Hello,

We equip contract electronics shops with soldering lines. Their last through-hole joints are still soldered by hand, which is slow and uneven. Please design a selective soldering cell in which a SCARA arm does the handling. It should flux, preheat and solder chosen joints under nitrogen. We expect to build 40 a year.

Boards measure up to 330 x 250 mm, with parts up to 20 mm tall on top. A board with its parts and whatever holds it may weigh 4.5 kg. No transfer between two steps should take over 2 s. The solder charge is about 16 kg, at up to 400 °C, and should be molten within an hour.

The cell works alone or in a line. Neighbouring machines hand work over 870 mm above the floor, entering at the front and leaving at the rear. Their lanes adjust up to 350 mm wide, and they use the SMEMA handshake. Each site gives us three-phase 200 V, of which the cell may draw 6 kW, air at 0.5 MPa, and nitrogen.

With handles and switches it must fit 1.7 m wide, 2.2 m deep and 2.0 m high. It may weigh 800 kg, and must roll into place on a flat shop floor. Operators stand beside it all shift, so moving and hot parts must be guarded, and the electrics must follow EN 60204-1. Flux vapour and dross are everyday conditions.

Our own fitters do the repairs, from drawings and catalogue parts. We don't want sealed machines that go back to a supplier.

We aim at a build cost of 30,000 dollars. The maker is a general machine builder: it mills, turns, cuts and folds sheet, welds, saws and prints plastics. Foundries, moulders, forges, platers, board houses and component dealers supply the rest.

Regards,
Equipment purchasing

## Design

**What the work asks of the machine**

The arm lifts 4.5 kg of work, plus a gripper of about 1.5 kg and a quill of 0.7 kg: 6.7 kg, or 66 N. The links' masses below are estimates, to be weighed.

**1. Carry the board, not the solder**

An arm could carry the solder to a fixed board, but the charge is 16 kg and an iron bath adds about 13 kg. That is six times the work's weight, and it slops. So fluxer, preheater and wave stand still, and the arm carries the board.

**2. Put the arm in the middle, on the deck**

From the shoulder it is 363 mm to the lane, 509 to the wave, 555 to the preheater and 669 to the fluxer. Links of 400 and 275 mm reach 675. A board corner lies 207 mm from the quill, so the roll axis turns the board until the joint comes over a station with the quill inside that reach.

Hanging the arm from the roof would free the deck. But the cage's eight 40 mm posts, free over 1,230 mm, would sway 0.3 mm under 100 N even with rigid corners (12.5 N x 1230³ / 12EI). A welded pedestal on the deck is much shorter.

The deck is 16 mm steel, 234 kg. It takes most stations' screws in its own threads and gives the arm a heavy footing. At 25 mm it would add 132 kg and break the 800 kg limit.

**3. Make the wave the highest station**

The nozzle's tip stands at 918 mm. Its hood ends at 908, the fluxer and pedestal at 890 and the preheater's guard at about 841. The board dips to 920 over the wave without the pallet striking another station. The quill's 200 mm stroke covers this and the pick-up.

**4. Build the arm from catalogue drives**

A complete bought arm saves design work, but it is the sealed unit that the fitters refuse. We buy servos, reducers, ball screw spline and controller, and make the structure.

- *Shoulder.* Stretched out, inertia is 6.7 x 0.675² plus about 2.5 for the links: 5.5 kg m². Wave to lane is 147°. At the drive's rated 39 N m this takes 2√(2.57 x 5.5 / 39) = 1.2 s and peaks at 245°/s, of 360 available. The 400 W motor gives 1.27 x 50 = 64 N m before losses, so the size 25 reducer sets the limit. Its crossed roller bearing alone carries the link, with about 96 N m of tilt, to be checked against the catalogue.
- *Elbow.* The shoulder's acceleration loads it with about 14 N m. The 200 W motor and size 20 reducer are rated 22.
- *Lift.* 0.32 N m x 1.5 x 2π / 0.020 m = 151 N, or about 120 after losses, against 66 N. The brake holds 0.4 x 1.5 x 2π / 0.020 = 188 N.
- *Roll.* Work and gripper have about 0.12 kg m². A quarter turn in 0.5 s takes 3 N m; 15:1 belts give 4. At the 12 N m peak the last belt pulls 314 N, so it is 18 mm wide. This motor needs a brake too: otherwise the quill would spiral down through the stopped screw nut.

Base and links are sand cast in A356. At 40 a year a pattern pays, and a permanent die is hard to justify within the cost aim. The cover is printed nylon for the same reason. The lift and roll motors sit on two milled plates, doweled by spigoted posts, so that both quill nuts share one axis.

**5. Hold the board when the air fails**

Each board size has a 380 x 300 mm pallet with the same two grip bars. Two air slides push 12° wedges into them and press the bars against four posts; two pins take side loads. Plain clamping fingers would drop the work when the stop circuit vents the air. The wedge stays in while friction exceeds tan 12° = 0.21. Flux can undo that, so each slide has a 10 N closing spring: without friction, 22 N on a wedge pushes it out with 4.7.

**6. Keep seals and steel out of the melt**

The pump's bearings sit above the solder, so no seal runs in it. Body, shaft, impeller and riser are titanium, because molten solder eats stainless steel. A titanium bath would last too, but thick grey iron costs far less. The nozzle must wet, so it is tinned mild steel, and wears.

The tip is 168 mm above the melt. At 1,200 rpm the 41 mm impeller's rim runs at 2.6 m/s, worth about v²/2g = 0.34 m of head.

The tray holds 2.5 L round the jacket; the charge is about 2.2 L.

**7. Heat the whole board**

Six 330 W lamps cover about 340 x 250 mm, so a large board is turned with its long side along them. The 2 kW plate needs about 4.9 MJ to bring bath and charge to 400 °C: 41 minutes before losses.

**8. Join the line and stay serviceable**

Two edge belts carry the pallet at 867 mm; the feet lift the cell the last 3. The frame is slotted aluminium with bought gussets: welded steel would need painting, and every bracket a drilled hole. Switchgear sits in a closed cabinet whose door needs a tool. Opening a door drops motor power and vents the air, but bath and extractor stay on; the emergency stop, being the main switch, cuts those too.

**How the pieces are made**

- Frame, doors and rails: 6063 slotted profile, sawn and anodised; square cuts, almost no machining.
- Deck, shelves, brackets and boxes: laser-cut steel, tapped or bent, then coated. Folds leave corner reliefs.
- Castings: drafted walls, fillets, and bored seats.
- Pump shaft and column, pulleys and wheels: turned, with bearing seats in one chucking. Pump body and impeller are milled.
- Pallets: routed laminate, so a new board size needs no tooling.
- Bought: drives, controller, belts, bearings, lamps, heating plate, valves, extractor and switchgear.

**Cables and hoses**

Leads rise through grommets in the deck to the arm's back. A 24 mm conduit arches freely from base to outer link, so neither joint twists a tight bundle. The jaws' air goes down the hollow quill. The plugs of the outer link's three motors are reached through a hatch.

**Order of assembly**

1. Bolt up the base; fit feet, castors, shelves and cabinet.
2. Lower the deck by its four M12 eyes; bolt on the pedestal.
3. Build the arm from the base out.
4. Fit lane, preheater, fluxer and solder unit.
5. Raise the cage; hang doors and operator box.
6. Wire, pipe, glaze, fill and teach.

For service the pump lifts out on its own plate once guard and lid are off, and two spanners change the nozzle once the hood is off.

**Check against the brief**

- Size: met as drawn; 1.50 m wide of 1.7, about 1.94 deep of 2.2 over knob and handles, 1.79 high of 2.0. The tunnels named below must fit into the same depth.
- Mass: met; 700 kg of 800 with panes, roof and solder, which leaves 100 for larger castors, tunnels and intakes.
- Rolling: missed. Four 200 kg castors carry 175 kg each on average; if one lifts, the two next to it carry nearly everything, 700 / 2 = 350 kg each. Take 500 kg ones; these are taller, so they must stand beside the rails, inside the base, to keep the belts at 870 mm. The brackets that carry them there, clear of shelves and hoses, have to be worked out.
- Board size: met by the pallet, whose rebate is 330.6 x 250.6 mm. A 10 mm nozzle can't reach joints within about 8 mm of the board's edge, because the pallet's ledge is in the way. This is open: the buyer must be asked whether joints lie there, which would take a narrower nozzle and, within about 4 mm of the edge, a notch in the ledge too.
- 20 mm parts: met; 25 mm under the rear doors.
- 4.5 kg: to be tested. The drives' ratings cover it, but the reducers' bearings and the wedges' grip with flux on them need checking.
- Transfer in 2 s: about 1.5 with lifting; to be tested.
- Fluxing, preheating and soldering under nitrogen: each has its station; the joints are to be tested.
- 16 kg of solder: met; 2.2 L at 7.4 kg/L, 84 mm deep in a 104 mm bath. Melting within an hour, and 400 °C: to be tested. Phenolic pallets and jaws will age near the wave; how many dips they last must be found before release.
- Line height and width: met; 867 + 3 = 870 mm, and the pallet is 300 wide for lanes up to 350. Handshake: to be tested. A socket at the outlet alone couldn't answer the machine before the cell, so a second one stands on the base's front rail.
- 6 kW: to be tested; about 5.8 with the motors at rated load. Short bursts could exceed 6, so the logic controller cuts the bath during moves: 5.8 - 2.0 + 1.6 = 5.4 with the motors at triple load.
- Air and nitrogen: not shown. The slides are rated at the full 0.5 MPa, so the pressure left behind regulator and valves has to be worked out, and so has the nitrogen flow.
- Guarding: missed. Panes and roof have to be worked out for the blow of a runaway arm, 5.5 x 6.28² / 2 = 109 J from the shoulder's top speed alone. The openings for the lane, about 160 mm high, still need tunnels, long and low enough that no hand gets through to the arm.
- EN 60204-1: to be tested, for earth continuity, insulation and stop functions.
- Flux vapour and dross: missed for the vapour, to be tested for the dross. The extractor draws only at the solder unit, and the quill has no bellows. Solvent could ignite at the lamps: fluxer and preheater need intakes too, the flow to be worked out, and the quill a bellows. Fully raised, the gripper leaves that only about 20 mm to fold into, so the stroke must end lower; pick-up and carrying use just its lower half.
- Repair: met once the made pieces' drawings are issued; the arm's drives are catalogue units.
- Cost: not costed, so the 30,000 dollars aren't shown; the parts list has to be priced. Patterns instead of dies, the iron bath, printed cover and stock profile serve it.

Other open points: shoulder and elbow have no brakes, and their buffers are not meant for a full-speed overrun. Buffers and stop screws must be sized for it, at the shoulder for those 109 J. Magnetic catches would let a door open while the arm still coasts, so each door has a switch that locks: its bolt drops through a tongue on the door, across the way it opens. The logic controller frees it once the arm's controller reports standstill; this is to be tested. The arm can reach the cage, so its controller limits it, and the panes must hold if that fails. Placing accuracy over the nozzle is to be tested.

The model that follows doesn't have the larger castors, the panes, roof, tunnels and stronger stops, or the intakes, the bellows and its shorter stroke yet; I won't release it before all of them are in.

design.py (build123d, millimetres) builds the pieces and their assembly, and ends with product, the parts list, where each made piece names the folder of its shop programs. Its other words: bodies: what moves as one, the first standing still; joins: how the copies of a body hold; joints: a tree, each at 0 in the pose drawn; stops: copies that meet at the end of a range; couples: gears, screws, belts and cables; cables: drawn only; order: each copy with the way it comes from, and how far; show: about six seconds of the product at work; yearly: how many are made in a year; spec: the ratings, loads, sizes and flows of such a product; drives: what moves each axis; tools: tool points with their payload. Part 1 of 7:

FILE: design.py
"""Selective soldering cell: a four-axis SCARA carries a pallet over a flux jet, a quartz preheater and one solder wave."""

import functools
import math
import re
from collections import defaultdict
from contextlib import contextmanager

from build123d import *


# Directions
UP, DOWN, RIGHT, LEFT, BACK, FRONT = Vector(0, 0, 1), Vector(0, 0, -1), Vector(1, 0, 0), Vector(-1, 0, 0), Vector(0, 1, 0), Vector(0, -1, 0)
ON_FLOOR = (Align.CENTER, Align.CENTER, Align.MIN)

# Moulding draft; inner bend radius by sheet thickness, and the relief at a box's corners
DRAFT, BEND_RADIUS, RELIEF = 1.5, {1.5: 1.5, 2: 2, 3: 4, 4: 5}, 1

# Cables and hoses: bend radius in diameters, and sheaths
CABLE_BEND, BLACK_LEAD, GREY_LEAD, PALE_HOSE, EARTH_LEAD, HOT_LEAD = 5, "black rubber", "#55565a plastic", "#e4e5e6 plastic", "#9aa83a plastic", "#e6e4de glass fibre"

# Metric fasteners: pitch, clearance hole, head or nut (across, high), key
PITCH = {3: 0.5, 4: 0.7, 5: 0.8, 6: 1.0, 8: 1.25, 10: 1.5, 12: 1.75, 16: 2.0}
CLEAR = {3: 3.4, 4: 4.5, 5: 5.5, 6: 6.6, 8: 9.0, 10: 11.0, 12: 13.5}
CAP_HEAD = {3: (5.5, 2.5), 4: (7.0, 3.0), 5: (8.5, 4.0), 6: (10.0, 5.0), 8: (13.0, 6.0)}  # ISO 4762: head, key
BUTTON_HEAD = {3: (5.7, 1.65, 2.0), 4: (7.6, 2.2, 2.5), 5: (9.5, 2.75, 3.0), 6: (10.5, 3.3, 4.0), 8: (14.0, 4.4, 5.0)}  # ISO 7380: head, height, key
SUNK_HEAD = 2.24  # ISO 10642: head over thread diameter
NUT = {3: (5.5, 2.4), 4: (7.0, 3.2), 5: (8.0, 4.7), 6: (10.0, 5.2), 12: (18.0, 10.8)}  # ISO 4032
CLINCH = (8.7, 2, 6.4, 0.9)  # self-clinching nut M5: body, its height, shank, its length
BEARINGS = {"688": (8, 10.6, 16, 5), "6000": (10, 15.1, 26, 8), "6001": (12, 17.1, 28, 8)}  # bore, inner ring, outside, width
PRESS, JOURNAL = 0.01, 0.005  # an N7 seat is this much under its bearing, a k5 journal this much over
CIRCLIP, CIRCLIP_GROOVE = (21.6, 1.2), (27.2, 1.3)  # DIN 472 for a bore of 26: inside, thickness; diameter, width

# Slotted profiles, slot 8
SLOT, LIP, CORE_HOLE, CELL, EDGE_BREAK = 8.2, 2.2, 6.8, 30, 1.2
SLOT_ROOM = {30: (16.5, 5.5, 9.0, 9.25), 40: (20.0, 8.5, 10.0, 13.5)}  # width, straight depth, floor width, depth
BASE_BAR, CAGE_BAR, LIGHT_BAR = 60, 40, 30
HALF_POST, HALF_LIGHT = CAGE_BAR / 2, LIGHT_BAR / 2
GUSSET, GUSSET_WIDE, GUSSET_WALL, GUSSET_RIB, GUSSET_HOLE, GUSSET_PLAY = 36, 28, 4, 3, 21, 5
SLOT_NUT_LONG, SLOT_NUT_WIDE, SLOT_NUT_THICK, SLOT_NUT_NECK = 16, 7.9, 3.2, 1.8
CAP_THICK, CAP_PEG, CAP_STEM = 3, 8, 6  # a peg's length, and its stem, which is loose in the core hole
CAP_RIBS, CAP_RIB, CAP_RIB_LONG, CAP_GRIP = 6, 1, 7, 0.05  # crush ribs on a stem: count, width, length, oversize; drawn as pressed in

# Base and cage
WIDTH, DEPTH, HEIGHT = 1500, 1800, 1780
FLOOR_GAP, BASE_TOP = 50, 510
LOW_RING_Z, TOP_RING_Z = FLOOR_GAP + BASE_BAR / 2, BASE_TOP - BASE_BAR / 2
SHELF_Z = FLOOR_GAP + BASE_BAR
BASE_X, BASE_Y = (WIDTH - BASE_BAR) / 2, (DEPTH - BASE_BAR) / 2
BASE_POST_X, BASE_POST_Y = 140, -190  # the middle posts
LOW_BEARER_Y, TOP_BEARER_Y = (-390, 390), (-700, -190, 200, 390)
CAGE_X, CAGE_Y, ROOF_Z = (WIDTH - CAGE_BAR) / 2, (DEPTH - CAGE_BAR) / 2, HEIGHT - CAGE_BAR / 2
CAGE_IN_X, CAGE_IN_Y, UNDER_ROOF = CAGE_X - CAGE_BAR / 2, CAGE_Y - CAGE_BAR / 2, HEIGHT - CAGE_BAR
FRONT_POST_X, FRONT_STUB_X, FRONT_RAIL_Z, FRONT_TRANSOM_Z = -230, 230, 1150, 1395
REAR_TRANSOM_Z, REAR_RAIL_Z = 1365, 722
RIGHT_POST_Y, RIGHT_RAIL_Z = -10, 1152
LEFT_POST_Y, LEFT_RAIL_Z = (-705, 135), 1135
TIE_BAR_Z, TIE_BAR_HIGH, TIE_BAR_THICK = 728, 55, 4
FRONT_DOOR_Z, REAR_DOOR_Z, FRONT_DOORS_MEET, DOOR_GAP = (910, 1372), (898, 1342), 230, 3
HINGE_HIGH, HINGE_HOLE, HINGE_LEAF, HINGE_KNUCKLE, HINGE_PIN, HINGE_INSET = 54, 19, 4, 11, 5, 76
HANDLE_SPAN, HANDLE_OUT, HANDLE_ROD, HANDLE_Z = 110, 48, 8, 1128
BLOCK_OUT, BLOCK_LONG, BLOCK_DEEP, BLOCK_HOLE = 20, 28, 22, 14
BLOCK_Z = (860, 1455)
FOOT_INSET, FOOT_PLATE, FOOT_PLATE_WIDE, FOOT_PLATE_THICK, FOOT_PAD = 55, 170, 56, 12, 50
FOOT_PLATE_SCREWS, CASTOR_AT, CASTOR_WHEEL = [(-32, 15), (25, -15), (25, 15)], 85, 32
FOOT_PLATE_TAPS = [(0, 0), (CASTOR_AT, 0)]
FOOT_STEM, STEM_HOLE = 70, (12.5, 12)  # the stem stands in a hole of the side rail, so that a foot winds 10 in and 20 out
NAMEPLATE, NAMEPLATE_X = (185, 156, 2), 540

# Deck, shelves and what stands in the base
DECK, DECK_Y, DECK_THICK = 1410, (-835, 500), 16  # it lies on the side rails as well as on the bearers
DECK_TOP = BASE_TOP + DECK_THICK
DECK_BOLTS = [(i * 655, y - CELL / 2) for i in (-1, 1) for y in TOP_BEARER_Y]
DECK_PORT, DECK_PORTS = 50, {"arm": (-215, 100), "lane": (640, -252), "pot": (-380, 320), "gas": (-560, -100), "lamps": (32, -610), "stopper": (640, 447), "front": (-300, -770), "mains": (FRONT_POST_X, -770)}
DECK_EARTH, DECK_EYES = (-300, 150), [(i * 660, y) for i in (-1, 1) for y in (-650, 315)]  # M12 for lifting eyes
SHELF, SHELF_AT = (480, 490, 6), [(410, -630), (410, 630)]
SHELF_BOLTS = [(i * 226, j * 225) for i in (-1, 1) for j in (-1, 1)]
CONTROLLER, CONTROLLER_AT, CONTROLLER_FEET = (380, 350, 180), (410, -545), 12
EXTRACTOR_AT, EXTRACTOR_FOOT, EXTRACTOR_DRUM, EXTRACTOR_HIGH = (505, 675), (320, 75), 276, 325
REGULATOR_Z, DUMP_VALVE_Z = 260, 363
DUCT, DUCT_X, DUCT_WALL, DUCT_SLOT, DUCT_PITCH = (760, 30, 40), -280, 2, 8, 20

# Switch cabinet, in the rear left bay with its door to the rear
CABINET, CABINET_AT, CABINET_SHEET, CABINET_LIP = (700, 320, 220), (-290, 580), 2, 22  # width, height, depth; the middle of its back
CABINET_SHELF, CABINET_SHELF_AT = (720, *SHELF[1:]), (CABINET_AT[0], SHELF_AT[1][1])
CABINET_SHELF_BOLTS, CABINET_FEET = [(math.copysign(340, x), y) for x, y in SHELF_BOLTS], [(i * 300, z) for i in (-1, 1) for z in (60, 180)]
CABINET_DOOR_SCREWS, CABINET_EARTH = [(x, j * (CABINET[1] / 2 - 13)) for x in (-300, 0, 300) for j in (-1, 1)], (250, -120)
CONTROL_PLATE, CONTROL_PLATE_Y = (640, 232, 5), 18
CONTROL_BOLTS = [(i * 305, j * 102) for i in (-1, 1) for j in (-1, 1)]
DIN_RAIL, DIN_RAIL_LONG, DIN_RAIL_Y, DIN_RAIL_START = (35, 27, 7.5, 1), 600, (-68, 48), -265  # EN 60715 top-hat rail: width, back, height, thickness
ENTRY_PLATE, ENTRY_Y, ENTRY_ROWS = (452, 34), -130, 16
SWITCHGEAR = {  # width along the rail, height across it, depth
    "Terminal row": (440, 56, 55), "Branch breakers": (90, 82, 70), "Circuit breaker": (54, 82, 70), "Contactor": (45, 77, 86), "Safety relay": (23, 99, 114), "Power supply": (63, 125, 114),
    "Logic controller": (130, 90, 75), "Solid state relay": (23, 100, 100), "Stepper driver": (34, 118, 76)}

# Operator box
BOX, BOX_AT, BOX_SHEET, BOX_LIP = (336, 326, 50), (27, 1577.5), 1.5, 30
BOX_HOLES = [(i * 130, j * (ROOF_Z - BOX_AT[1])) for i in (-1, 1) for j in (-1, 1)]
SCREEN, SCREEN_GLASS, SCREEN_CUT_OUT, SCREEN_AT = (284, 196, 5), (225, 131), (258, 172), (0, 48)
SCREEN_STUDS, GLASS_ROOM = [(i * 135, j * 60) for i in (-1, 1) for j in (-1, 1)], 1.5
BUTTON_HOLE, BUTTON_ROW, START_X, PORT_X, RESET_X, STOP_X, STOP_PLATE = 22.3, -104, -124, -44, 38, 112, 86  # IEC 60947 mounting hole

# Arm pedestal
PEDESTAL_X, PEDESTAL_Y, PEDESTAL_TUBE, PEDESTAL_WALL, PEDESTAL_CORNER = (-165, 145), (-25, 420), 40, 3, 4
PEDESTAL_TOP_THICK, PEDESTAL_FOOT, PEDESTAL_FOOT_THICK = 20, 60, 10
JUNCTION_BOX, JUNCTION_AT = (170, 130, 78), (35, 345)

ARM_AT, ARM_FOOT_Z = (38, 100), 890
INNER_LENGTH, OUTER_LENGTH = 400, 275
SHOULDER_POSE, ELBOW_POSE, ROLL_POSE = 25, -130, 123
SHOULDER_RANGE, ELBOW_RANGE, ROLL_RANGE, QUILL_RANGE = 132, 150, 360, (-197, 3)
REDUCTION, LEAD = 50, 20

# Servo motors: frame, flange, pilot (diameter, height), bolt circle, screw, shaft (diameter, length), flat from the axis
SERVO_60, SERVO_40 = (60, 6.5, (50, 3), 70, 5, (14, 30), 6), (40, 5, (30, 2.5), 46, 4, (8, 25), 3.5)
SERVO_LONG, SERVO_BRAKE, ENCODER_LONG = {400: 96, 200: 72, 100: 58}, 30, 22
MOTOR_SEAT = 8  # plate between a motor and what it drives
PILOT_PLAY = 0.02  # between a pilot and its recess
# Strain wave units, from the input face: flange (diameter, thickness, bolt circle, bolts), housing (diameter, end),
# output (diameter, face, bolt circle, screw), flexspline bore, O-ring bore
REDUCER_25, REDUCER_20 = ((107, 18, 96, 8), (86, 48), (58, 52, 42, 8), 61, 76), ((93, 16, 82, 6), (72, 41), (46, 45, 32, 6), 48, 62)
OUTPUT_BOLTS, WAVE_TOP = 8, 26
SEAL_CORD, SEAL_DEEP, SEAL_WIDE, OUTPUT_SEAL = 1.5, 1.15, 2.1, 18  # O-rings round the grease, squeezed 23 %
PILOT_GROOVE, OUTPUT_GROOVE = SERVO_60[2][0] + 2 * SEAL_WIDE, OUTPUT_SEAL + 2 * SEAL_CORD

# Base casting
BASE_PLAN, BASE_WALL, BASE_DRAFT, CAST_FILLET = [(0, 0, 74), (-128, 52, 22), (-128, -52, 22)], 6, 1.1, 3
BASE_FOOT, BASE_FOOT_THICK, BASE_BOLTS = [(80, -85, 15), (80, 85, 15), (-139, 85, 15), (-139, -85, 15)], 16, [(i * 75, j * 85) for i in (-1, 1) for j in (-1, 1)]
BASE_DOWELS, DOWEL = [(0, -88), (0, 88)], 6
BASE_SHOULDER, BASE_HIGH, BASE_DRUM = 270, 297, 135
BASE_SEAT_Z, BASE_SEAT_THICK, BASE_POCKET, BASE_THROAT = 266, 20, 116, 82
BASE_BACK, BASE_PANEL, BASE_PANEL_Z, BASE_WINDOW = -156, (100, 150, 8), 105, (72, 122)
CONDUIT_X, CONDUIT, CONDUIT_THREAD, FINE_PITCH, SOCKET_THREAD, AIR_THREAD = -112, 24, 24, 1.5, 20, 3.5
SHOULDER_STOP, SHOULDER_BUFFER, STOP_SLEEVE = (85, 147), (24, 18), 18  # radius, angle; diameter, height

# Inner link
INNER_Z, INNER_HIGH, INNER_PLAN, INNER_EDGE = 300, 62, [(0, 0, 65), (INNER_LENGTH, 0, 63)], 5
INNER_WALL, INNER_POCKETS, INNER_WEB = 7, ((98, 213), (220, 336)), 14
LINK_CAP, LINK_CAP_THICK, LINK_CAP_CIRCLE, PILOT_DEEP, LINK_GAP = 104, 2, 88, 4, 6
ELBOW_STOP, ELBOW_BUFFER = (57, 170), (18, 5)  # radius, angle; diameter, height

# Outer link and what it carries
OUTER_PLAN = [(OUTER_LENGTH, 0, 48), (-33, 21, 45), (-33, -21, 45)]
OUTER_RIM, OUTER_FLOOR, OUTER_WALL, OUTER_BOSS = 55, 6, 5, 110
NOSE_BOSS, NOSE_DROP, NOSE_PAD_Z = 74, 20, 8
IDLER_X, IDLER_BOSS_Z, IDLER_RELIEF, ROLL_MOTOR_X, LIFT_MOTOR_X, BELT_TAKE_UP, LINK_EARTH = 195, 17, 13, 84, 166, 4, (98, -38)
IDLER_SEAT, WAVE_SPRING = BEARINGS["688"][2] + 0.01, (15.8, 12.2, 1.5)  # H7, so that the outer rings slide; outside, inside, fitted height
ROLLER, ROLLER_AT, ROLLER_TRAVEL, ROLLER_SEAT, ROLLER_Z = 19, (216, 18), 6, 16, 9
POST_HOLES, PLATE_HOLES = [(x, j * y) for x, y in ((130, 45), (236, 38)) for j in (-1, 1)], [(68, -49), (68, 49)]
POST, PLATE_POST, POST_LONG, POST_SPIGOT, POST_TAP = 10, 12, 48, (8, 4), 18  # the spigots' bores: diameter, depth
DRIVE_TOP = OUTER_RIM + MOTOR_SEAT
NUT_PLATE_Z = DRIVE_TOP + POST_LONG
NUT_TOP = NUT_PLATE_Z + MOTOR_SEAT
BELT_PITCH, BELT_WIDE, BELT_THICK, PITCH_LINE, GROOVE, GROOVE_DEEP, TOOTH_WIDE, PULLEY_FLANGE = 3, 9, 1.3, 0.38, 2, 1.15, 10, 1.5
ROLL_TEETH, LIFT_TEETH = (16, 60, 20, 80), (32, 48)
OUTPUT_BELT_WIDE, OUTPUT_TOOTH_WIDE = 2 * BELT_WIDE, BELT_WIDE + TOOTH_WIDE  # the second stage of roll pulls 314 N at the peak
LOW_BELT_Z, HIGH_BELT_Z, LIFT_BELT_Z = 19.5, 40, 95  # where the teeth begin
QUILL, QUILL_BORE, QUILL_BOTTOM, QUILL_LONG, QUILL_FLAT = 20, 14, -92, 450, (9, 30)  # the flat: from the axis, length
NUT_BODY, NUT_RING, NUT_FLANGE, NUT_CIRCLE, NUT_FACE_CIRCLE = 40, 56, (72, 5), 64, 30
SPLINE_NUT_Z, SCREW_NUT_Z = (-22, LOW_BELT_Z), (LIFT_BELT_Z + TOOTH_WIDE, 147)
COLLAR, COLLAR_HIGH, COLLAR_SCREW_X, SLIT = 38, 12, 14, 3
BRAKE, BRAKE_HIGH, BRAKE_CIRCLE, BRAKE_STUB, STUB_FLAT_END = 42, 24, 32, DRIVE_TOP + 6, -5.5
BRAKE_PLATE, BRAKE_PLATE_SCREWS, MOTOR_NUT = 3, [(0, -32), (0, 32)], (56, 35, 4)
LINK_BOARD, LINK_BOARD_X, LINK_BOARD_HOLES, BOARD_THICK, STANDOFF = (32, 68), 125, [(i * 11.5, j * 29.5) for i in (-1, 1) for j in (-1, 1)], 1.6, 8
LINK_PLUGS, CELL_PLUG = {"supply": (0, -19), "brake": (7, 9), "lamp": (0, 20), "jaws": (-7, 9)}, (16, -12)
CELL_BOARD, CELL_BOARD_Y, CELL_BOARD_HOLES = (64, 44), 34, [(i * 27.5, j * 17.5) for i in (-1, 1) for j in (-1, 1)]
CELL_HOLDER_Y, CELL_HOLDER_PINS, CELL_HOLDER_HOLES = 4, 52, (2.65, [(-23.25, 6), (23.25, -6)])  # holder for an AA cell

# Cover of the outer link
COVER_TOP, COVER_WALL, COVER_DRAFT, COVER_EDGE, COVER_ON_BED = 215, 3, 0.8, 11, 45
COVER_KNEE_X, COVER_KNEE, COVER_NOSE_Z = 212, 50, 127
TURRET, TURRET_Z, TURRET_MOUTH = (86, 52), (128, 207), 42
COVER_PANEL, COVER_PANEL_DEEP = ((20, 205), (72, 186)), 1
HATCH_OPENING, HATCH_AT, HATCH_SCREWS, HATCH_SHEET = (128, 98), (-10, 0), (147, 96), 1.5  # in the far flank's panel
COVER_HOLES, COVER_BOSS, INSERT = [(x, j * y) for x, y in ((-59, 47), (176, 46)) for j in (-1, 1)], (14, 14), (5, 8)
USER_PLATE, USER_PLATE_X, USER_HOLES = (104, 62, 8), 146, [(i * 45, j * 24) for i in (-1, 1) for j in (-1, 1)]
USER_CONDUIT_X, USER_LAMP_X, USER_AIR, USER_LEAD, USER_LEAD_HOLE, LAMP_THREAD = -21, 33, [(4, -21), (4, 21)], (7, 0), 6, 16

CONDUIT_ARCH = (105, -25, 420)  # its crown, from the inner link's origin

# Gripper
HUB, HUB_HIGH, HUB_FLANGE, HUB_CIRCLE, HUB_SCREW = 44, 46, (70, 7), 57, (16, 34)
GRIP_PLATE, GRIP_PLATE_PLAN = 8, [(0, -8, 38), (198, -8, 12), (198, 8, 12), (0, 8, 38), (-198, 8, 12), (-198, -8, 12)]
PALLET = (380, 300, 6)
JAW_STROKE, JAW_GRIP, JAW_OPEN = 10, 8, 11  # stroke, travel at which the wedge bites, gap between an open jaw and the pallet
JAW_TONGUE, JAW_WEDGE = (9, 3.2, 9.5), 12  # reach, underside, height where it bites; the slope of its top
SLIDE, SLIDE_END, SLIDE_HOLES = (62, 30, 15), 8, [(-50, 0), (-12, 0)]
FINGER, FINGER_SINK, JAW_HIGH, JAW_SINK, JAW_LEAD_IN = (16, 36, 65), 5, 24, 6, 1.5
REST_POST, REST_AT, GRIP_PIN = 12, (176, 32), (6, 4, 8)  # the pin: head, shank, length of each

# Conveyor
RAIL_X, RAIL_Z, RAIL_HIGH = (-150, 215, 580), 835, 90
RAIL_Y, SHORT_RAIL_END = (-830, 830), -235
LANE_X, RAIL_UNDER = (RAIL_X[1] + RAIL_X[2]) / 2, RAIL_Z - RAIL_HIGH / 2
END_BLOCK, SHAFT_Y, IDLER_Y, LEG_Y = 50, -853, 790, (-790, -300)
DRIVE_SHAFT, SHAFT_FLAT, END_BLOCK_BORE = 12, 5, 22
WHEEL, WHEEL_RIM, WHEEL_WIDE, WHEEL_HUB, EDGE_BELT, EDGE_BELT_INSET = 60, 63, 16, 24, (12, 2), 24
BELT_TOP = RAIL_Z + WHEEL / 2 + EDGE_BELT[1]
GUIDE_Y, GUIDE_WALL, GUIDE_LIP = (-830, 768), 4, 17  # its ends lie about 5 from the wheels, so that no finger gets into a nip
GUIDE_FLARE, GUIDE_LIP_HIGH = (3, 15), 11  # lead-in after IPC-SMEMA-9851: across, along
FRONT_STAND, REAR_STAND, STAND_WIDE, STAND_SHEET, STAND_FOOT = (-545, 230), (115, 590), 410, 3, 30  # middle and length along the lane
PALLET_Y, PALLET_WINDOW, PALLET_REBATE, BOARD = 50, (324, 244), 2, (330, 250, 1.6)
GRIP_BAR, GRIP_GROOVE = (20, 90, 20), (9, 7.5, 14.5)  # depth, from and to above the pallet
BOARD_PLAY, CORNER_RELIEF, TURN_CLAMP, TURN_CLAMP_AT = 0.3, 8, (12, 10, 17), (177, 90)  # the clamp: hub, height, reach
WASHER = (12, 6.4, 1.6)  # ISO 7089
STOPPER_X, STOPPER, STOPPER_ROD, STOPPER_STROKE = 470, (40, 54), 12, 20
READER_Y, READER_Z, READER, BRACKET_SHEET = -440, 925, (32, 125), 4
SENSOR_Y, SENSOR_BOX_Y = (-770, 215), -790
TERMINAL_BOX, TERMINAL_BOX_AT = (140, 140, 55), (-30, 710)
LINE_SOCKET_X, LINE_SOCKET_HIGH, SOCKET_BRACKET, SOCKET_BRACKET_SLOT = 450, 130, (36, 22), (60, 14)  # width, foot; travel, width

# Preheater
HEATER_Y, HEATER_LONG, HEATER_FLOOR_Z, HEATER_SIDE, HEATER_END, HEATER_LIP, THIN_SHEET = -455, 400, 795, 98, 44, 18, 1.5
HEATER_X, HEATER_WIDE = (RAIL_X[0] + RAIL_X[1]) / 2, RAIL_X[1] - RAIL_X[0] - LIGHT_BAR
LAMPS, LAMP_PITCH, LAMP, LAMP_LONG, LAMP_HIGH = 6, 48, 12, 360, 28
GUARD_HOLE, GUARD_PITCH, GUARD_ROWS, GROMMET_HOLE = 28, 35, (9, 10), 20
LAMP_HOLDER, PANE, CUT_OUT_AT, HEATER_PROBE_AT = 38, 4, (-LAMP_PITCH, -60), (-LAMP_PITCH, 40)

# Fluxer
FLUX_AT, FLUX_STAND, FLUX_STAND_Z, FLUX_STAND_SHIFT = (-336, -455), (76, 230), 818, -70
FLUX_VALVE, FLUX_CUP, FLUX_TIP_Z, FLUX_THREAD, FLUX_THREAD_LONG = (44, 38), (72, 14), 890, 10, 20
FLUX_STEM, FLUX_JEWEL = 4, 0.2
TANK_AT, TANK = (-440, -775), (112, 200)

POT_AT = (-380, -110)  # the middle of the bath; y below is measured from here
NOZZLE_Y, PUMP_Y, PUMP_MOTOR_Y, NOZZLE_TIP_Z = -80, 78, 250, 918  # the wave stands highest, so that the pallet clears pedestal, fluxer and preheater at the dip
BATH, BATH_DEEP, BATH_WALL, BATH_FLOOR, BATH_CORNER, BATH_RIM_Z = (120, 260), 104, 14, 16, 14, 770
POT_PLATE, POT_PLATE_Y, POT_PLATE_THICK, POT_WINDOW = 236, (-170, 372), 5, (110, 226)
POT_POST, POT_POSTS = 20, [(i * 102, j * 152) for i in (-1, 1) for j in (-1, 1)]
TRAY, TRAY_RIM, HOT_PLATE = (270, 380), 100, (120, 210, 12)
MELT_Z = 750
PUMP_BODY, PUMP_BODY_Z, PUMP_CHAMBER, PUMP_CHANNEL, PUMP_DEEP, PUMP_INLET, PUMP_FLOOR = (62, 214, 25), 676, 44, 12, 13, 22, 3
IMPELLER, IMPELLER_THICK, VANES, VANE, VANE_ROOT, PUMP_SHAFT = 41, 11, 6, 3, 4.5, 10
COLUMN, COLUMN_BORE, COLUMN_SPIGOT, COLUMN_FOOT_CIRCLE, COLUMN_FLANGE, COLUMN_CIRCLE, HEAD_SINK, BEARING_SPACER = 36, 16, 3, 27, (64, 6), 50, 4.5, 10
PUMP_PLATE, PUMP_PLATE_Y, PUMP_PLATE_THICK = 150, (42, 312), 6
RISER, RISER_BORE, RISER_THREAD, RISER_TOP_Z, NOZZLE_TIP = 22, 10, 16, 866, (10, 6)
SPANNER, RISER_FLATS, NOZZLE_FLATS_Z = 19, (850, 862), 879
GAS_COLLAR, GAS_COLLAR_BORE, GAS_COLLAR_TOP, GAS_FLANGE, GAS_CIRCLE, HOOD_TOP_Z, HOOD_MOUTH = 66, 50, 825, (94, 4), 80, 908, 22
HOOD_CONE, DIFFUSER, GAS_THROAT = 43, (44, 38, 40), 40
POT_LID, POT_LID_Y, POT_LID_THICK = 150, (-140, PUMP_PLATE_Y[0] - 0.2), 4  # it butts on the pump plate, and shuts the nitrogen in
FILL_PORT, FILL_AT, FILL_CAP = 50, (22, 3), (58, 3)
PROBE_THREAD, PROBE_GLAND, MELT_PROBE_AT, LEVEL_PROBE_AT = (8, 1), 28, (-42, 8), (-22, 18)
PUMP_GUARD, PUMP_GUARD_Y, PUMP_GUARD_TOP, PUMP_GUARD_LIP, SPIGOT_DROP = 190, (39, 362), 857, 20, 34
STEPPER, STEPPER_LONG, STEPPER_HOLES, STEPPER_PILOT, STEPPER_SHAFT = 57, 56, 47.14, 38.1, (8, 24)  # NEMA 23
PUMP_PULLEY_Z, PUMP_TEETH, PUMP_MOTOR_Z, PUMP_MOTOR_PLATE = 837, 30, 820, (104, 84, 6)


# ---------------------------------------------------------------- Features that many pieces share

def ring_of(count, circle, start=0.0, centre=(0, 0)):
    """Points evenly spaced on a bolt circle."""
    return [(centre[0] + circle / 2 * math.cos(a), centre[1] + circle / 2 * math.sin(a)) for a in (math.radians(start + 360 * k / count) for k in range(count))]


def corners(dx, dy, centre=(0, 0)):
    """The four corners of a hole pattern."""
    return [(centre[0] + i * dx / 2, centre[1] + j * dy / 2) for i in (-1, 1) for j in (-1, 1)]


def face_at(point, normal, x=None):
    """A work plane whose z points out of a face."""
    normal = Vector(normal)
    return Plane(Vector(point), x_dir=x or (BACK if abs(normal.X) > 0.9 else RIGHT), z_dir=normal)


def level(z, normal=UP):
    """The horizontal plane at z; its x is the piece's x."""
    return face_at((0, 0, z), normal)


def rods(plane, points, d, depth):
    """Cylinders that go into a face, to be cut as holes."""
    return [Solid.make_cylinder(d / 2, depth, Plane(plane.from_local_coords((*p, 0)), x_dir=plane.x_dir, z_dir=-plane.z_dir)) for p in points]


def drill(plane, points, d, depth):
    """Holes from a face, in the part that is being built."""
    add(rods(plane, points, d, depth), mode=Mode.SUBTRACT)


def threads(plane, points, d, depth, male=False, pitch=None):
    """The same holes, listed as threads."""
    ends = [(plane.from_local_coords((*p, 0)), plane.from_local_coords((*p, -depth))) for p in points]
    return [{"male": male, "d": d, "pitch": pitch or PITCH[d], "from": [round(v, 3) for v in a], "to": [round(v, 3) for v in b]} for a, b in ends]


def tap(plane, points, d, depth, blind=True):
    """Tapped holes; a blind one is drilled three pitches deeper than its thread."""
    drill(plane, points, d, depth)
    if blind:
        drill(plane, points, round(d - PITCH[d], 1), depth + 3 * PITCH[d])


def disc(d, z0, z1, at=(0, 0), mode=Mode.ADD):
    """An upright cylinder from z0 to z1."""
    add(Solid.make_cylinder(d / 2, z1 - z0, Plane((*at, z0))), mode=mode)


def block(x0, x1, y0, y1, z0, z1, mode=Mode.ADD):
    """A box between its faces."""
    add(Solid.make_box(x1 - x0, y1 - y0, z1 - z0, Plane((x0, y0, z0))), mode=mode)


def turned(outline):
    """A solid of revolution about z from (diameter, z) points."""
    with BuildPart() as part:
        with BuildSketch(Plane.XZ):
            Polygon(*[(d / 2, z) for d, z in outline], align=None)
        revolve(axis=Axis.Z)
    return part.part


def plate(length, width, thick, radius=0, centre=(0, 0), z=0):
    """A flat blank with round corners."""
    with BuildPart() as part:
        with BuildSketch(level(z)), Locations(centre):
            RectangleRounded(length, width, radius) if radius else Rectangle(length, width)
        extrude(amount=thick)
    return part.part


def round_hull(circles, grow=0.0, z=0.0):
    """The face that a band round circles (x, y, radius), listed anticlockwise, encloses; one of negative radius presses it in from outside."""
    rings = [(Vector(x, y, z), r + grow) for x, y, r in circles]
    outward = [math.atan2(q.Y - p.Y, q.X - p.X) - math.acos((r - s) / (q - p).length) for (p, r), (q, s) in zip(rings, rings[1:] + rings[:1])]
    rim = lambda k, angle: rings[k][0] + Vector(math.cos(angle), math.sin(angle)) * rings[k][1]
    edges = []
    for k, leave in enumerate(outward):
        meet = outward[k - 1]
        wrap = (leave - meet) % math.copysign(math.tau, rings[k][1])
        edges += [Edge.make_three_point_arc(rim(k, meet), rim(k, meet + wrap / 2), rim(k, leave)), Edge.make_line(rim(k, leave), rim((k + 1) % len(rings), leave))]
    return Face(Wire(edges))


def drafted(circles, z0, z1, grow=0.0, draft=DRAFT):
    """A body on such an outline at z0 that narrows toward z1."""
    ends = [round_hull(circles, grow, z0), round_hull(circles, grow - abs(z1 - z0) * math.tan(math.radians(draft)), z1)]
    return Solid.make_loft([end.outer_wire() for end in ends], ruled=True) if draft else Solid.extrude(ends[0], (0, 0, z1 - z0))


def boss(d, z0, z1, at=(0, 0), draft=DRAFT):
    """A cone of diameter d at z0 that narrows toward z1."""
    return Solid.make_cone(d / 2, d / 2 - abs(z1 - z0) * math.tan(math.radians(draft)), abs(z1 - z0), Plane((*at, z0), z_dir=UP * (z1 - z0)))


def oblong(plane, points, travel, d, depth, angle=0):
    """Slotted holes from a face."""
    with BuildPart() as holes:
        with BuildSketch(plane), Locations(points):
            SlotCenterToCenter(travel, d, rotation=angle)
        extrude(amount=-depth)
    add(holes.part, mode=Mode.SUBTRACT)


def folded(plane, points, length, thick):
    """Sheet bent at right angles along a middle line that is drawn on plane; it reaches length / 2 to each side."""
    path = [Vector(*p) for p in points]
    lefts = [UP.cross((b - a).normalized()) * (thick / 2) for a, b in zip(path, path[1:])]
    shifts = [lefts[0], *(a + b for a, b in zip(lefts, lefts[1:])), lefts[-1]]
    with BuildPart() as sheet:
        with BuildSketch(plane) as section:
            Polygon(*[p + s for p, s in zip(path, shifts)], *[p - s for p, s in zip(path[::-1], shifts[::-1])], align=None)
            for k in range(1, len(path) - 1):
                inside = shifts[k] * math.copysign(1, lefts[k - 1].cross(lefts[k]).Z)
                fillet(section.vertices().sort_by_distance(path[k] + inside)[0], BEND_RADIUS[thick])
                fillet(section.vertices().sort_by_distance(path[k] - inside)[0], BEND_RADIUS[thick] + thick)
        extrude(amount=length / 2, both=True)
    return sheet.part


def pan(width, length, thick, side, end, side_lip=0, end_lip=0):
    """A floor on z = 0 with four walls bent up (outer sizes); a wall may end in a lip that is bent outward."""
    corner = BEND_RADIUS[thick] + thick + RELIEF

    def section(span, high, lip):
        x, top = (span - thick) / 2, high - thick / 2
        half = [(x, thick / 2), (x, top), (span / 2 + lip, top)] if lip else [(x, thick / 2), (x, high)]
        return [(-u, v) for u, v in half[::-1]] + half

    with BuildPart() as part:
        add(folded(Plane.XZ, section(width, side, side_lip), length - 2 * corner, thick))
        add(folded(Plane.YZ, section(length, end, end_lip), width - 2 * corner, thick))
    return part.part


def tube(outside, bore, length):
    return turned([(bore, 0), (outside, 0), (outside, length), (bore, length)])


# ---------------------------------------------------------------- Standard parts

def grommet(bore, hole, wall):
    lip = hole + 2.5
    return turned([(bore, -2), (lip, -2), (lip, 0), (hole, 0), (hole, wall), (lip, wall), (lip, wall + 2), (bore, wall + 2)])


def hex_socket(key, top, depth):
    with BuildPart() as socket:
        with BuildSketch(level(top)):
            RegularPolygon(key / 2, 6, major_radius=False)
        extrude(amount=-depth)
    return socket.part


def make_cap_screw(d, length):
    head, key = CAP_HEAD[d]
    with BuildPart() as screw:
        add(turned([(0, -length), (0.8 * d, -length), (d, 0.1 * d - length), (d, 0), (head, 0), (head, 0.9 * d), (0.9 * head, d), (0, d)]))
        add(hex_socket(key, d, 0.55 * d), mode=Mode.SUBTRACT)
    return screw.part


def make_titanium_screw(d, length):
    """For the melt, which eats steel."""
    return make_cap_screw(d, length)


def make_button_screw(d, length):
    head, high, key = BUTTON_HEAD[d]
    with BuildPart() as screw:
        add(turned([(0, -length), (0.8 * d, -length), (d, 0.1 * d - length), (d, 0), (head, 0), (head, 0.15 * high), (0.85 * head, 0.55 * high), (1.25 * key, high), (0, high)]))
        add(hex_socket(key, high, 0.6 * high), mode=Mode.SUBTRACT)
    return screw.part


def make_countersunk_screw(d, length):
    head = SUNK_HEAD * d
    with BuildPart() as screw:
        add(turned([(0, -length), (0.8 * d, -length), (d, 0.1 * d - length), (d, (d - head) / 2), (head, 0), (0, 0)]))
        add(hex_socket(BUTTON_HEAD[d][2], 0, 0.4 * d), mode=Mode.SUBTRACT)
    return screw.part


def make_set_screw(d, length):
    with BuildPart() as screw:
        add(turned([(0, -length), (0.75 * d, -length), (d, 0.12 * d - length), (d, 0), (0, 0)]))
        add(hex_socket(d / 2, 0, 0.4 * length), mode=Mode.SUBTRACT)
    return screw.part


def make_nut(d):
    flats, high = NUT[d]
    with BuildPart() as nut:
        with BuildSketch():
            RegularPolygon(flats / 2, 6, major_radius=False)
            Circle(d / 2, mode=Mode.SUBTRACT)
        extrude(amount=high)
    return nut.part


def make_clinch_nut():
    body, high, shank, long = CLINCH
    return turned([(5, -long), (shank, -long), (shank, 0), (body, 0), (body, high), (5, high)])


def bearing_ring(number, outer):
    bore, split, outside, width = BEARINGS[number]
    with BuildPart() as ring:
        with BuildSketch():
            Circle((outside if outer else split) / 2)
            Circle((split + 0.1 if outer else bore) / 2, mode=Mode.SUBTRACT)
        extrude(amount=width)
    return ring.part


def bearing_seat(number):
    """Bore and depth."""
    return BEARINGS[number][2] - PRESS, BEARINGS[number][3]


def circlip_seat(top):
    """The groove in a 6000 bearing's seat, over a ring that ends at top."""
    (seat, _), (groove, wide) = bearing_seat("6000"), CIRCLIP_GROOVE
    return [(seat, top + wide), (groove, top + wide), (groove, top), (seat, top)]


def make_circlip():
    with BuildPart() as clip:
        add(tube(CIRCLIP_GROOVE[0], *CIRCLIP))
        block(0, CIRCLIP_GROOVE[0], -3, 3, 0, CIRCLIP[1], Mode.SUBTRACT)
    return clip.part


def make_bearing_688_outer():
    return bearing_ring("688", True)


def make_bearing_688_inner():
    return bearing_ring("688", False)


def make_bearing_6000_outer():
    return bearing_ring("6000", True)


def make_bearing_6000_inner():
    return bearing_ring("6000", False)


def make_bearing_6001_outer():
    return bearing_ring("6001", True)


def make_bearing_6001_inner():
    return bearing_ring("6001", False)


# ---------------------------------------------------------------- Frame

def profile_outline(across, deep):
    """Outline and voids of a slotted profile, as point lists."""
    cell = CAGE_BAR if across == CAGE_BAR else CELL
    room, straight, floor, depth = SLOT_ROOM[cell]
    half_slot = [(SLOT / 2, 0), (SLOT / 2, LIP), (room / 2, LIP), (room / 2, straight), (floor / 2, depth)]
    centres = lambda size: [cell * (k + 0.5) - size / 2 for k in range(size // cell)]
    outline = []
    for side, (length, out) in enumerate([(across, deep), (deep, across)] * 2):
        run = [(EDGE_BREAK - length / 2, 0), *[p for c in centres(length) for p in [(c - u, v) for u, v in half_slot] + [(c + u, v) for u, v in half_slot[::-1]]], (length / 2 - EDGE_BREAK, 0)]
        outline += [(round(p.real, 3), round(p.imag, 3)) for p in (complex(u, v - out / 2) * 1j ** side for u, v in run)]
    cores = [(x, y) for x in centres(across) for y in centres(deep)]
    if across == CAGE_BAR:
        voids = [[(i * u, j * v) for u, v in ((12, 12), (17.8, 12), (17.8, 17.8), (12, 17.8))] for i in (-1, 1) for j in (-1, 1)]
    elif across == BASE_BAR:
        voids = [[(round(p.real, 3), round(p.imag, 3)) for side in range(4) for p in (complex(u, v) * 1j ** side for u, v in ((9, 9), (8.6, 19.8), (4.8, 23.6), (4.8, 27.8), (-4.8, 27.8), (-4.8, 23.6), (-8.6, 19.8)))]]
    else:
        waist = [(4.8, 8.6), (8.6, 4.8), (12.8, 4.8)]
        voids = [[(i * u, y + cell / 2 + j * v) for i, j in ((1, 1), (1, -1), (-1, -1), (-1, 1)) for u, v in waist[::i * j]] for y in centres(deep)[:-1]]
    return outline, voids, cores


def profile(across, length, deep=None):
    """A length of slotted profile, standing on z = 0."""
    outline, voids, cores = profile_outline(across, deep or across)
    with BuildPart() as bar:
        with BuildSketch():
            Polygon(*outline, align=None)
            for void in voids:
                Polygon(*void, align=None, mode=Mode.SUBTRACT)
            with Locations(cores):
                Circle(CORE_HOLE / 2, mode=Mode.SUBTRACT)
        extrude(amount=length)
    return bar.part


STEM_FACE, STEM_HOLES = face_at((0, BASE_BAR / 2, 0), BACK, LEFT), [(0, FOOT_INSET), (0, DEPTH - FOOT_INSET)]


def make_base_side_rail():
    """Its underside is drilled for the stems of the feet."""
    with BuildPart() as rail:
        add(profile(BASE_BAR, DEPTH))
        drill(STEM_FACE, STEM_HOLES, *STEM_HOLE)
    return rail.part


def make_base_cross_rail():
    return profile(BASE_BAR, WIDTH - 2 * BASE_BAR)


def make_base_post():
    return profile(BASE_BAR, BASE_TOP - BASE_BAR - SHELF_Z)


def make_corner_post():
    return profile(CAGE_BAR, HEIGHT - BASE_TOP)


def make_wall_post():
    return profile(CAGE_BAR, UNDER_ROOF - BASE_TOP)


def make_top_cross_rail():
    """Also the transom over the rear doors."""
    return profile(CAGE_BAR, 2 * CAGE_IN_X)


def make_top_side_rail():
    return profile(CAGE_BAR, 2 * CAGE_IN_Y)


def make_front_transom():
    return profile(CAGE_BAR, CAGE_IN_X - FRONT_POST_X - CAGE_BAR / 2)


def make_front_stub():
    return profile(CAGE_BAR, UNDER_ROOF - FRONT_TRANSOM_Z - CAGE_BAR / 2)


def make_rear_stub():
    return profile(CAGE_BAR, UNDER_ROOF - REAR_TRANSOM_Z - CAGE_BAR / 2)


def make_roof_cross_bar():
    """Also the rail under the conveyor's rear opening."""
    return profile(LIGHT_BAR, 2 * CAGE_IN_X)


def make_roof_bar():
    return profile(LIGHT_BAR, CAGE_IN_Y - LIGHT_BAR / 2)


def make_front_light_rail():
    return profile(LIGHT_BAR, CAGE_IN_X + FRONT_POST_X - CAGE_BAR / 2)


def make_side_light_rail():
    return profile(LIGHT_BAR, LEFT_POST_Y[1] - LEFT_POST_Y[0] - CAGE_BAR)


def make_window_sill():
    return profile(LIGHT_BAR, CAGE_IN_Y + RIGHT_POST_Y - CAGE_BAR / 2, 2 * LIGHT_BAR)


def make_window_stile():
    return profile(LIGHT_BAR, UNDER_ROOF - RIGHT_RAIL_Z - LIGHT_BAR)


DOORS = {  # hinge post's face, meeting line, heights, wall's side
    "left": (FRONT_POST_X + CAGE_BAR / 2, FRONT_DOORS_MEET, FRONT_DOOR_Z, -1),
    "right": (CAGE_IN_X, FRONT_DOORS_MEET, FRONT_DOOR_Z, -1),
    "rear left": (-CAGE_IN_X, 0, REAR_DOOR_Z, 1),
    "rear right": (CAGE_IN_X, 0, REAR_DOOR_Z, 1)}


def door_size(door):
    post, meet, (z0, z1), _ = DOORS[door]
    return abs(post - meet) - 2 * DOOR_GAP, z1 - z0


def make_front_door_stile():
    return profile(LIGHT_BAR, door_size("left")[1])


def make_rear_door_stile():
    return profile(LIGHT_BAR, door_size("rear left")[1])


def make_left_door_rail():
    return profile(LIGHT_BAR, door_size("left")[0] - 2 * LIGHT_BAR)


def make_right_door_rail():
    return profile(LIGHT_BAR, door_size("right")[0] - 2 * LIGHT_BAR)


def make_rear_door_rail():
    return profile(LIGHT_BAR, door_size("rear left")[0] - 2 * LIGHT_BAR)


TIE_BAR_HOLES = [(i * (CAGE_X - FRONT_POST_X) / 2, j * 14) for i in (-1, 1) for j in (-1, 1)]


def make_tie_bar():
    with BuildPart() as bar:
        add(plate(CAGE_X - FRONT_POST_X + CAGE_BAR, TIE_BAR_HIGH, TIE_BAR_THICK, 2))
        drill(level(TIE_BAR_THICK), TIE_BAR_HOLES, CLEAR[6], TIE_BAR_THICK)
    return bar.part


def make_gusset():
    """Its legs lie along +x and +z."""
    with BuildPart() as gusset:
        with BuildSketch(Plane.XZ):
            Polygon((0, 0), (GUSSET, 0), (GUSSET, GUSSET_WALL), (GUSSET_WALL, GUSSET), (0, GUSSET), align=None)
        extrude(amount=GUSSET_WIDE / 2, both=True)
        block(GUSSET_WALL, GUSSET, GUSSET_RIB - GUSSET_WIDE / 2, GUSSET_WIDE / 2 - GUSSET_RIB, GUSSET_WALL, GUSSET, Mode.SUBTRACT)
        with BuildSketch(Plane((GUSSET_HOLE, 0, 0), x_dir=BACK), face_at((0, 0, GUSSET_HOLE), RIGHT)):
            SlotCenterToCenter(GUSSET_PLAY, CLEAR[6])
        extrude(amount=GUSSET_WALL, mode=Mode.SUBTRACT)
    return gusset.part


def make_slot_nut():
    """Locks behind the lips of a slot that runs along x in the face z = 0."""
    with BuildPart() as nut:
        with BuildSketch(level(-LIP)):
            Rectangle(SLOT_NUT_WIDE, math.sqrt(SLOT_NUT_LONG ** 2 - SLOT_NUT_WIDE ** 2))
        extrude(amount=-SLOT_NUT_THICK)
        disc(SLOT_NUT_WIDE, -LIP, SLOT_NUT_NECK - LIP)
        drill(level(0), [(0, 0)], 6, LIP + SLOT_NUT_THICK)
    return nut.part


def end_cap(size):
    """Only the ribs of its pegs bear in the profile's core holes; they crush to suit the holes' pitch."""
    with BuildPart() as cap:
        add(plate(size, size, CAP_THICK, 2))
        for core in profile_outline(size, size)[2]:
            disc(CAP_STEM, -CAP_PEG, 0, core)
            add(rods(level(0), ring_of(CAP_RIBS, CORE_HOLE + CAP_GRIP - CAP_RIB, centre=core), CAP_RIB, CAP_RIB_LONG))
    return cap.part


def make_base_cap():
    return end_cap(BASE_BAR)


def make_post_cap():
    return end_cap(CAGE_BAR)


def make_foot_plate():
    """Under each end of a side rail: x runs inward along the rail."""
    with BuildPart() as part:
        add(plate(FOOT_PLATE, FOOT_PLATE_WIDE, FOOT_PLATE_THICK, 4, (FOOT_PLATE / 2 - 45, 0)))
        drill(level(FOOT_PLATE_THICK), FOOT_PLATE_SCREWS, CLEAR[6], FOOT_PLATE_THICK)
        tap(level(FOOT_PLATE_THICK), FOOT_PLATE_TAPS, 12, FOOT_PLATE_THICK, blind=False)
    return part.part


def make_levelling_foot():
    return turned([(0, 0), (FOOT_PAD, 0), (FOOT_PAD, 7), (24, 15), (12, 15), (12, FOOT_STEM), (0, FOOT_STEM)])


def make_castor():
    """Hangs just clear of the floor once the feet are down; z = 0 is its seat."""
    axle = FLOOR_GAP - FOOT_PLATE_THICK - CASTOR_WHEEL / 2 - 2
    with BuildPart() as castor:
        disc(44, -5, 0)
        disc(12, 0, FOOT_PLATE_THICK - 0.5)
        with BuildSketch(Plane.XZ):
            Polygon((-14, -5), (18, -5), (19, -axle - 5), (8, -axle - 5), align=None)
        extrude(amount=14, both=True)
        with Locations((13, 0, -axle)):
            Cylinder(CASTOR_WHEEL / 2, 22, rotation=(90, 0, 0))
    return castor.part


def hinge_leaf(side):
    """The pin lies along y, above the face z = 0; the fixed leaf (side -1) has the outer knuckles and the pin."""
    axis_z, third = HINGE_KNUCKLE / 2 + 0.5, HINGE_HIGH / 3
    with BuildPart() as leaf:
        block(*sorted((side * (HINGE_KNUCKLE / 2 + 0.5), side * (HINGE_HOLE + 9))), -HINGE_HIGH / 2, HINGE_HIGH / 2, 0, HINGE_LEAF)
        for y, long in ([(0, third - 0.2)] if side > 0 else [(-third, third), (third, third)]):
            block(*sorted((0, side * HINGE_KNUCKLE)), y - long / 2, y + long / 2, 1, HINGE_LEAF)
            with Locations((0, y, axis_z)):
                Cylinder(HINGE_KNUCKLE / 2, long, rotation=(90, 0, 0))
        with Locations((0, 0, axis_z)):
            Cylinder(HINGE_PIN / 2 + 0.05 * (side > 0), HINGE_HIGH, rotation=(90, 0, 0), mode=Mode.SUBTRACT if side > 0 else Mode.ADD)
        drill(level(HINGE_LEAF), [(side * HINGE_HOLE, 0)], CLEAR[6], HINGE_LEAF)
    return leaf.part


def make_hinge_fixed_leaf():
    return hinge_leaf(-1)


def make_hinge_door_leaf():
    return hinge_leaf(1)


HANDLE_HOLES = [(-HANDLE_SPAN / 2 - 14, 0), (HANDLE_SPAN / 2 + 14, 0)]


def make_door_handle():
    with BuildPart() as handle:
        with BuildLine(Plane.XZ) as bow:
            FilletPolyline((-HANDLE_SPAN / 2, 2), (-HANDLE_SPAN / 2, HANDLE_OUT), (HANDLE_SPAN / 2, HANDLE_OUT), (HANDLE_SPAN / 2, 2), radius=18)
        with BuildSketch(Plane((-HANDLE_SPAN / 2, 0, 2))):
            Circle(HANDLE_ROD / 2)
        sweep(path=bow.line)
        for x, _ in HANDLE_HOLES:
            add(plate(32, 16, 4, 7, (x - math.copysign(7, x), 0)))
        drill(level(4), HANDLE_HOLES, CLEAR[6], 4)
    return handle.part


def make_panel_block():
    """Takes a guard pane on either side; the cell stands unglazed, and is glazed before it runs."""
    with BuildPart() as part:
        add(plate(BLOCK_LONG, BLOCK_DEEP, BLOCK_OUT, 2))
        drill(level(BLOCK_OUT), [(0, 0)], CLEAR[6], BLOCK_OUT)
        drill(level(BLOCK_OUT), [(0, 0)], 12, BLOCK_OUT - GUSSET_WALL)
        drill(face_at((0, BLOCK_DEEP / 2, BLOCK_HOLE), BACK), [(0, 0)], 5, BLOCK_DEEP)
    return part.part


NAMEPLATE_HOLES = [(x, NAMEPLATE[1] / 2 - 12) for x in (-60, 60)]


def make_nameplate():
    with BuildPart() as part:
        add(plate(*NAMEPLATE, 2))
        drill(level(NAMEPLATE[2]), NAMEPLATE_HOLES, CLEAR[6], NAMEPLATE[2])
    return part.part


CATCH_HOLES, CATCH_THICK, STRIKER, STRIKER_DROP = [(-45, 0), (45, 0)], 8, (50, 24, 3), 40
CATCH, CATCH_X = (120, 28), 62  # width, depth; from the doors' meeting line
STRIKER_TONGUE, LOCK_BOLT = (9, 12, 18, 29), (8, 10)  # underside and top above the screw, width, reach from the door; diameter, distance from the transom's face
CATCH_END = CATCH_X + CATCH[0] / 2

def make_door_switch():
    """Screwed to the inside of a transom; its nose stops, holds and senses a door.
    Its bolt, drawn back here, drops through the striker's tongue; it fits either end, for a left or a right door."""
    with BuildPart() as switch:
        block(-CATCH[0] / 2, CATCH[0] / 2, -50, 10, 0, CATCH_THICK)
        block(-CATCH[0] / 2, CATCH[0] / 2, -50, -10, CATCH_THICK, CATCH[1])
        block(-CATCH[0] / 2, CATCH[0] / 2, -50, -HALF_POST - 4, LIGHT_BAR - CAGE_BAR + STRIKER[2], 0)
        drill(face_at((0, -50, LOCK_BOLT[1]), FRONT), [(side * (CATCH_X - DOOR_GAP - HALF_LIGHT), 0) for side in (-1, 1)], LOCK_BOLT[0], 2)
        drill(level(CATCH_THICK), CATCH_HOLES, CLEAR[6], CATCH_THICK)
    return switch.part


def make_door_striker():
    """Reaches along +x from its screw to the switch's nose; its tongue stands inward, under the switch, with an upright eye for the bolt."""
    low, top, wide, reach = STRIKER_TONGUE
    with BuildPart() as striker:
        add(plate(*STRIKER, 3, (STRIKER[0] / 2 - 12, 0)))
        drill(level(STRIKER[2]), [(0, 0)], CLEAR[6], STRIKER[2])
        block(low, top, -wide / 2, wide / 2, 0, reach)
        drill(face_at((top, 0, LOCK_BOLT[1] + CAGE_BAR - LIGHT_BAR), RIGHT), [(0, 0)], LOCK_BOLT[0] + 1, top - low)
    return striker.part


# ---------------------------------------------------------------- Deck and base fittings

def shifted(points, at):
    return [(x + at[0], y + at[1]) for x, y in points]


def deck_taps():
    """Every M6 hole that a station is screwed to."""
    return [*shifted(stand_feet(FRONT_STAND), (LANE_X, FRONT_STAND[0])), *shifted(stand_feet(REAR_STAND), (LANE_X, REAR_STAND[0])),
            *[(RAIL_X[0], y + HALF_LIGHT + GUSSET_HOLE) for y in LEG_Y], *shifted(FLUX_STAND_FEET, FLUX_AT), *shifted(TANK_EARS, TANK_AT)]


def pedestal_bolts():
    return [(x, y) for x in pedestal_lines()[0] for y in (pedestal_lines()[1][0] + 55, pedestal_lines()[1][1] - 55)]


def make_deck():
    top = level(DECK_THICK)
    with BuildPart() as deck:
        add(plate(DECK, DECK_Y[1] - DECK_Y[0], DECK_THICK, 10, (0, sum(DECK_Y) / 2)))
        drill(top, DECK_PORTS.values(), DECK_PORT, DECK_THICK)
        drill(top, DECK_BOLTS, CLEAR[6], DECK_THICK)
        drill(top, shifted(POT_POSTS, POT_AT), CLEAR[8], DECK_THICK)
        tap(top, deck_taps(), 6, DECK_THICK, blind=False)
        tap(top, pedestal_bolts(), 8, DECK_THICK, blind=False)
        tap(top, [DECK_EARTH], 5, DECK_THICK, blind=False)
        tap(top, DECK_EYES, 12, DECK_THICK, blind=False)
    return deck.part


def make_deck_grommet():
    return grommet(DECK_PORT - 3, DECK_PORT, DECK_THICK)


CONTROLLER_EARS = corners(CONTROLLER[0] + 24, 260)
EXTRACTOR_EARS = ring_of(2, EXTRACTOR_FOOT[0] + 24, 135)
CONTROLLER_TAPS, EXTRACTOR_TAPS = (shifted(ears, (at[0] - x, at[1] - y)) for ears, at, (x, y) in zip((CONTROLLER_EARS, EXTRACTOR_EARS), (CONTROLLER_AT, EXTRACTOR_AT), SHELF_AT))


def shelf(taps, size=SHELF, bolts=SHELF_BOLTS):
    with BuildPart() as part:
        add(plate(*size, 6))
        drill(level(SHELF[2]), bolts, CLEAR[6], SHELF[2])
        tap(level(SHELF[2]), taps, 5, SHELF[2], blind=False)
    return part.part


def make_controller_shelf():
    return shelf(CONTROLLER_TAPS)


def make_extractor_shelf():
    return shelf(EXTRACTOR_TAPS)


CONTROLLER_FRONT = face_at((0, -CONTROLLER[1] / 2, CONTROLLER_FEET + CONTROLLER[2] / 2), FRONT)


def make_arm_controller():
    """Four servo amplifiers and the motion computer; fan grille and plugs on its front."""
    wide, deep, high = CONTROLLER
    with BuildPart() as box:
        add(plate(wide, deep, high, 5, z=CONTROLLER_FEET))
        for side in (-1, 1):
            block(*sorted((side * (wide / 2 - 20), side * (wide / 2 + 24))), -deep / 2 + 20, deep / 2 - 20, 0, 3)
            block(*sorted((side * (wide / 2 - 20), side * (wide / 2 - 4))), -deep / 2 + 20, deep / 2 - 20, 0, CONTROLLER_FEET)
        drill(level(3), CONTROLLER_EARS, CLEAR[5], 3)
        with BuildSketch(CONTROLLER_FRONT), Locations((-62, 22)), GridLocations(19, 19, 4, 5):
            Rectangle(14, 14)
        extrude(amount=-6, mode=Mode.SUBTRACT)
        with BuildSketch(CONTROLLER_FRONT):
            with Locations((-150, -10), (-150, 45)):
                Rectangle(34, 40)
            with Locations((-70, -58), (10, -58), (90, -58), (60, -10), (140, -10)):
                RectangleRounded(56, 15, 3)
        extrude(amount=14)
    return box.part


def make_extractor_foot():
    d, high = EXTRACTOR_FOOT
    with BuildPart() as foot:
        add(turned([(0, 0), (d, 0), (d, high - 25), (EXTRACTOR_DRUM + 10, high), (EXTRACTOR_DRUM - 36, high), (EXTRACTOR_DRUM - 36, high - 20), (0, high - 20)]))
        for ear in EXTRACTOR_EARS:
            disc(40, 0, 5, ear)
        drill(level(5), EXTRACTOR_EARS, CLEAR[5], 5)
    return foot.part


def make_extractor_drum():
    high = EXTRACTOR_FOOT[1]
    with BuildPart() as drum:
        add(turned([(0, high - 20), (EXTRACTOR_DRUM - 36, high - 20), (EXTRACTOR_DRUM - 36, high), (EXTRACTOR_DRUM, high + 30), (EXTRACTOR_DRUM, EXTRACTOR_HIGH), (0, EXTRACTOR_HIGH)]))
        fillet(drum.faces().sort_by(Axis.Z)[-1].edges(), 45)
    return drum.part


def terminals(name):
    """Lower and upper in turn, from the left."""
    long, across, _ = SWITCHGEAR[name]
    count = long // 11
    return [((k + 0.5) * long / count - long / 2, j * 0.375 * across) for k in range(count) for j in (-1, 1)]


DIN_RAIL_HOLES = [(i * (DIN_RAIL_LONG / 2 - 15), 0) for i in (-1, 1)]
ENTRY_AT, ENTRIES = (DIN_RAIL_START + SWITCHGEAR["Terminal row"][0] / 2, ENTRY_Y), []  # the wiring lists each cable that passes: place, diameter
EARTH_STUD, CORD, CORD_CLAMP, CORD_CLAMP_HOLES = (-300, -16), 14, 20, [(-17, 0), (17, 0)]
CORD_CLAMP_AT = (-ENTRY_AT[0] - terminals("Terminal row")[0][0], -180)  # on the shelf, in line with the first terminal
CONTROL_TAPS = [(x, y) for x, _ in DIN_RAIL_HOLES for y in DIN_RAIL_Y] + [EARTH_STUD]
CORD_CLAMP_TAPS, CABINET_TAPS = shifted(CORD_CLAMP_HOLES, CORD_CLAMP_AT), shifted(CABINET_FEET, (0, CABINET_AT[1] - CABINET_SHELF_AT[1]))
CABINET_FLOOR, CABINET_STUDS = face_at((0, CABINET_SHEET - CABINET[1] / 2, 0), BACK, LEFT), shifted(CONTROL_BOLTS, (0, CONTROL_PLATE_Y))


def make_cabinet_shelf():
    with BuildPart() as part:
        add(shelf(CORD_CLAMP_TAPS, CABINET_SHELF, CABINET_SHELF_BOLTS))
        tap(level(SHELF[2]), CABINET_TAPS, 6, SHELF[2], blind=False)
    return part.part
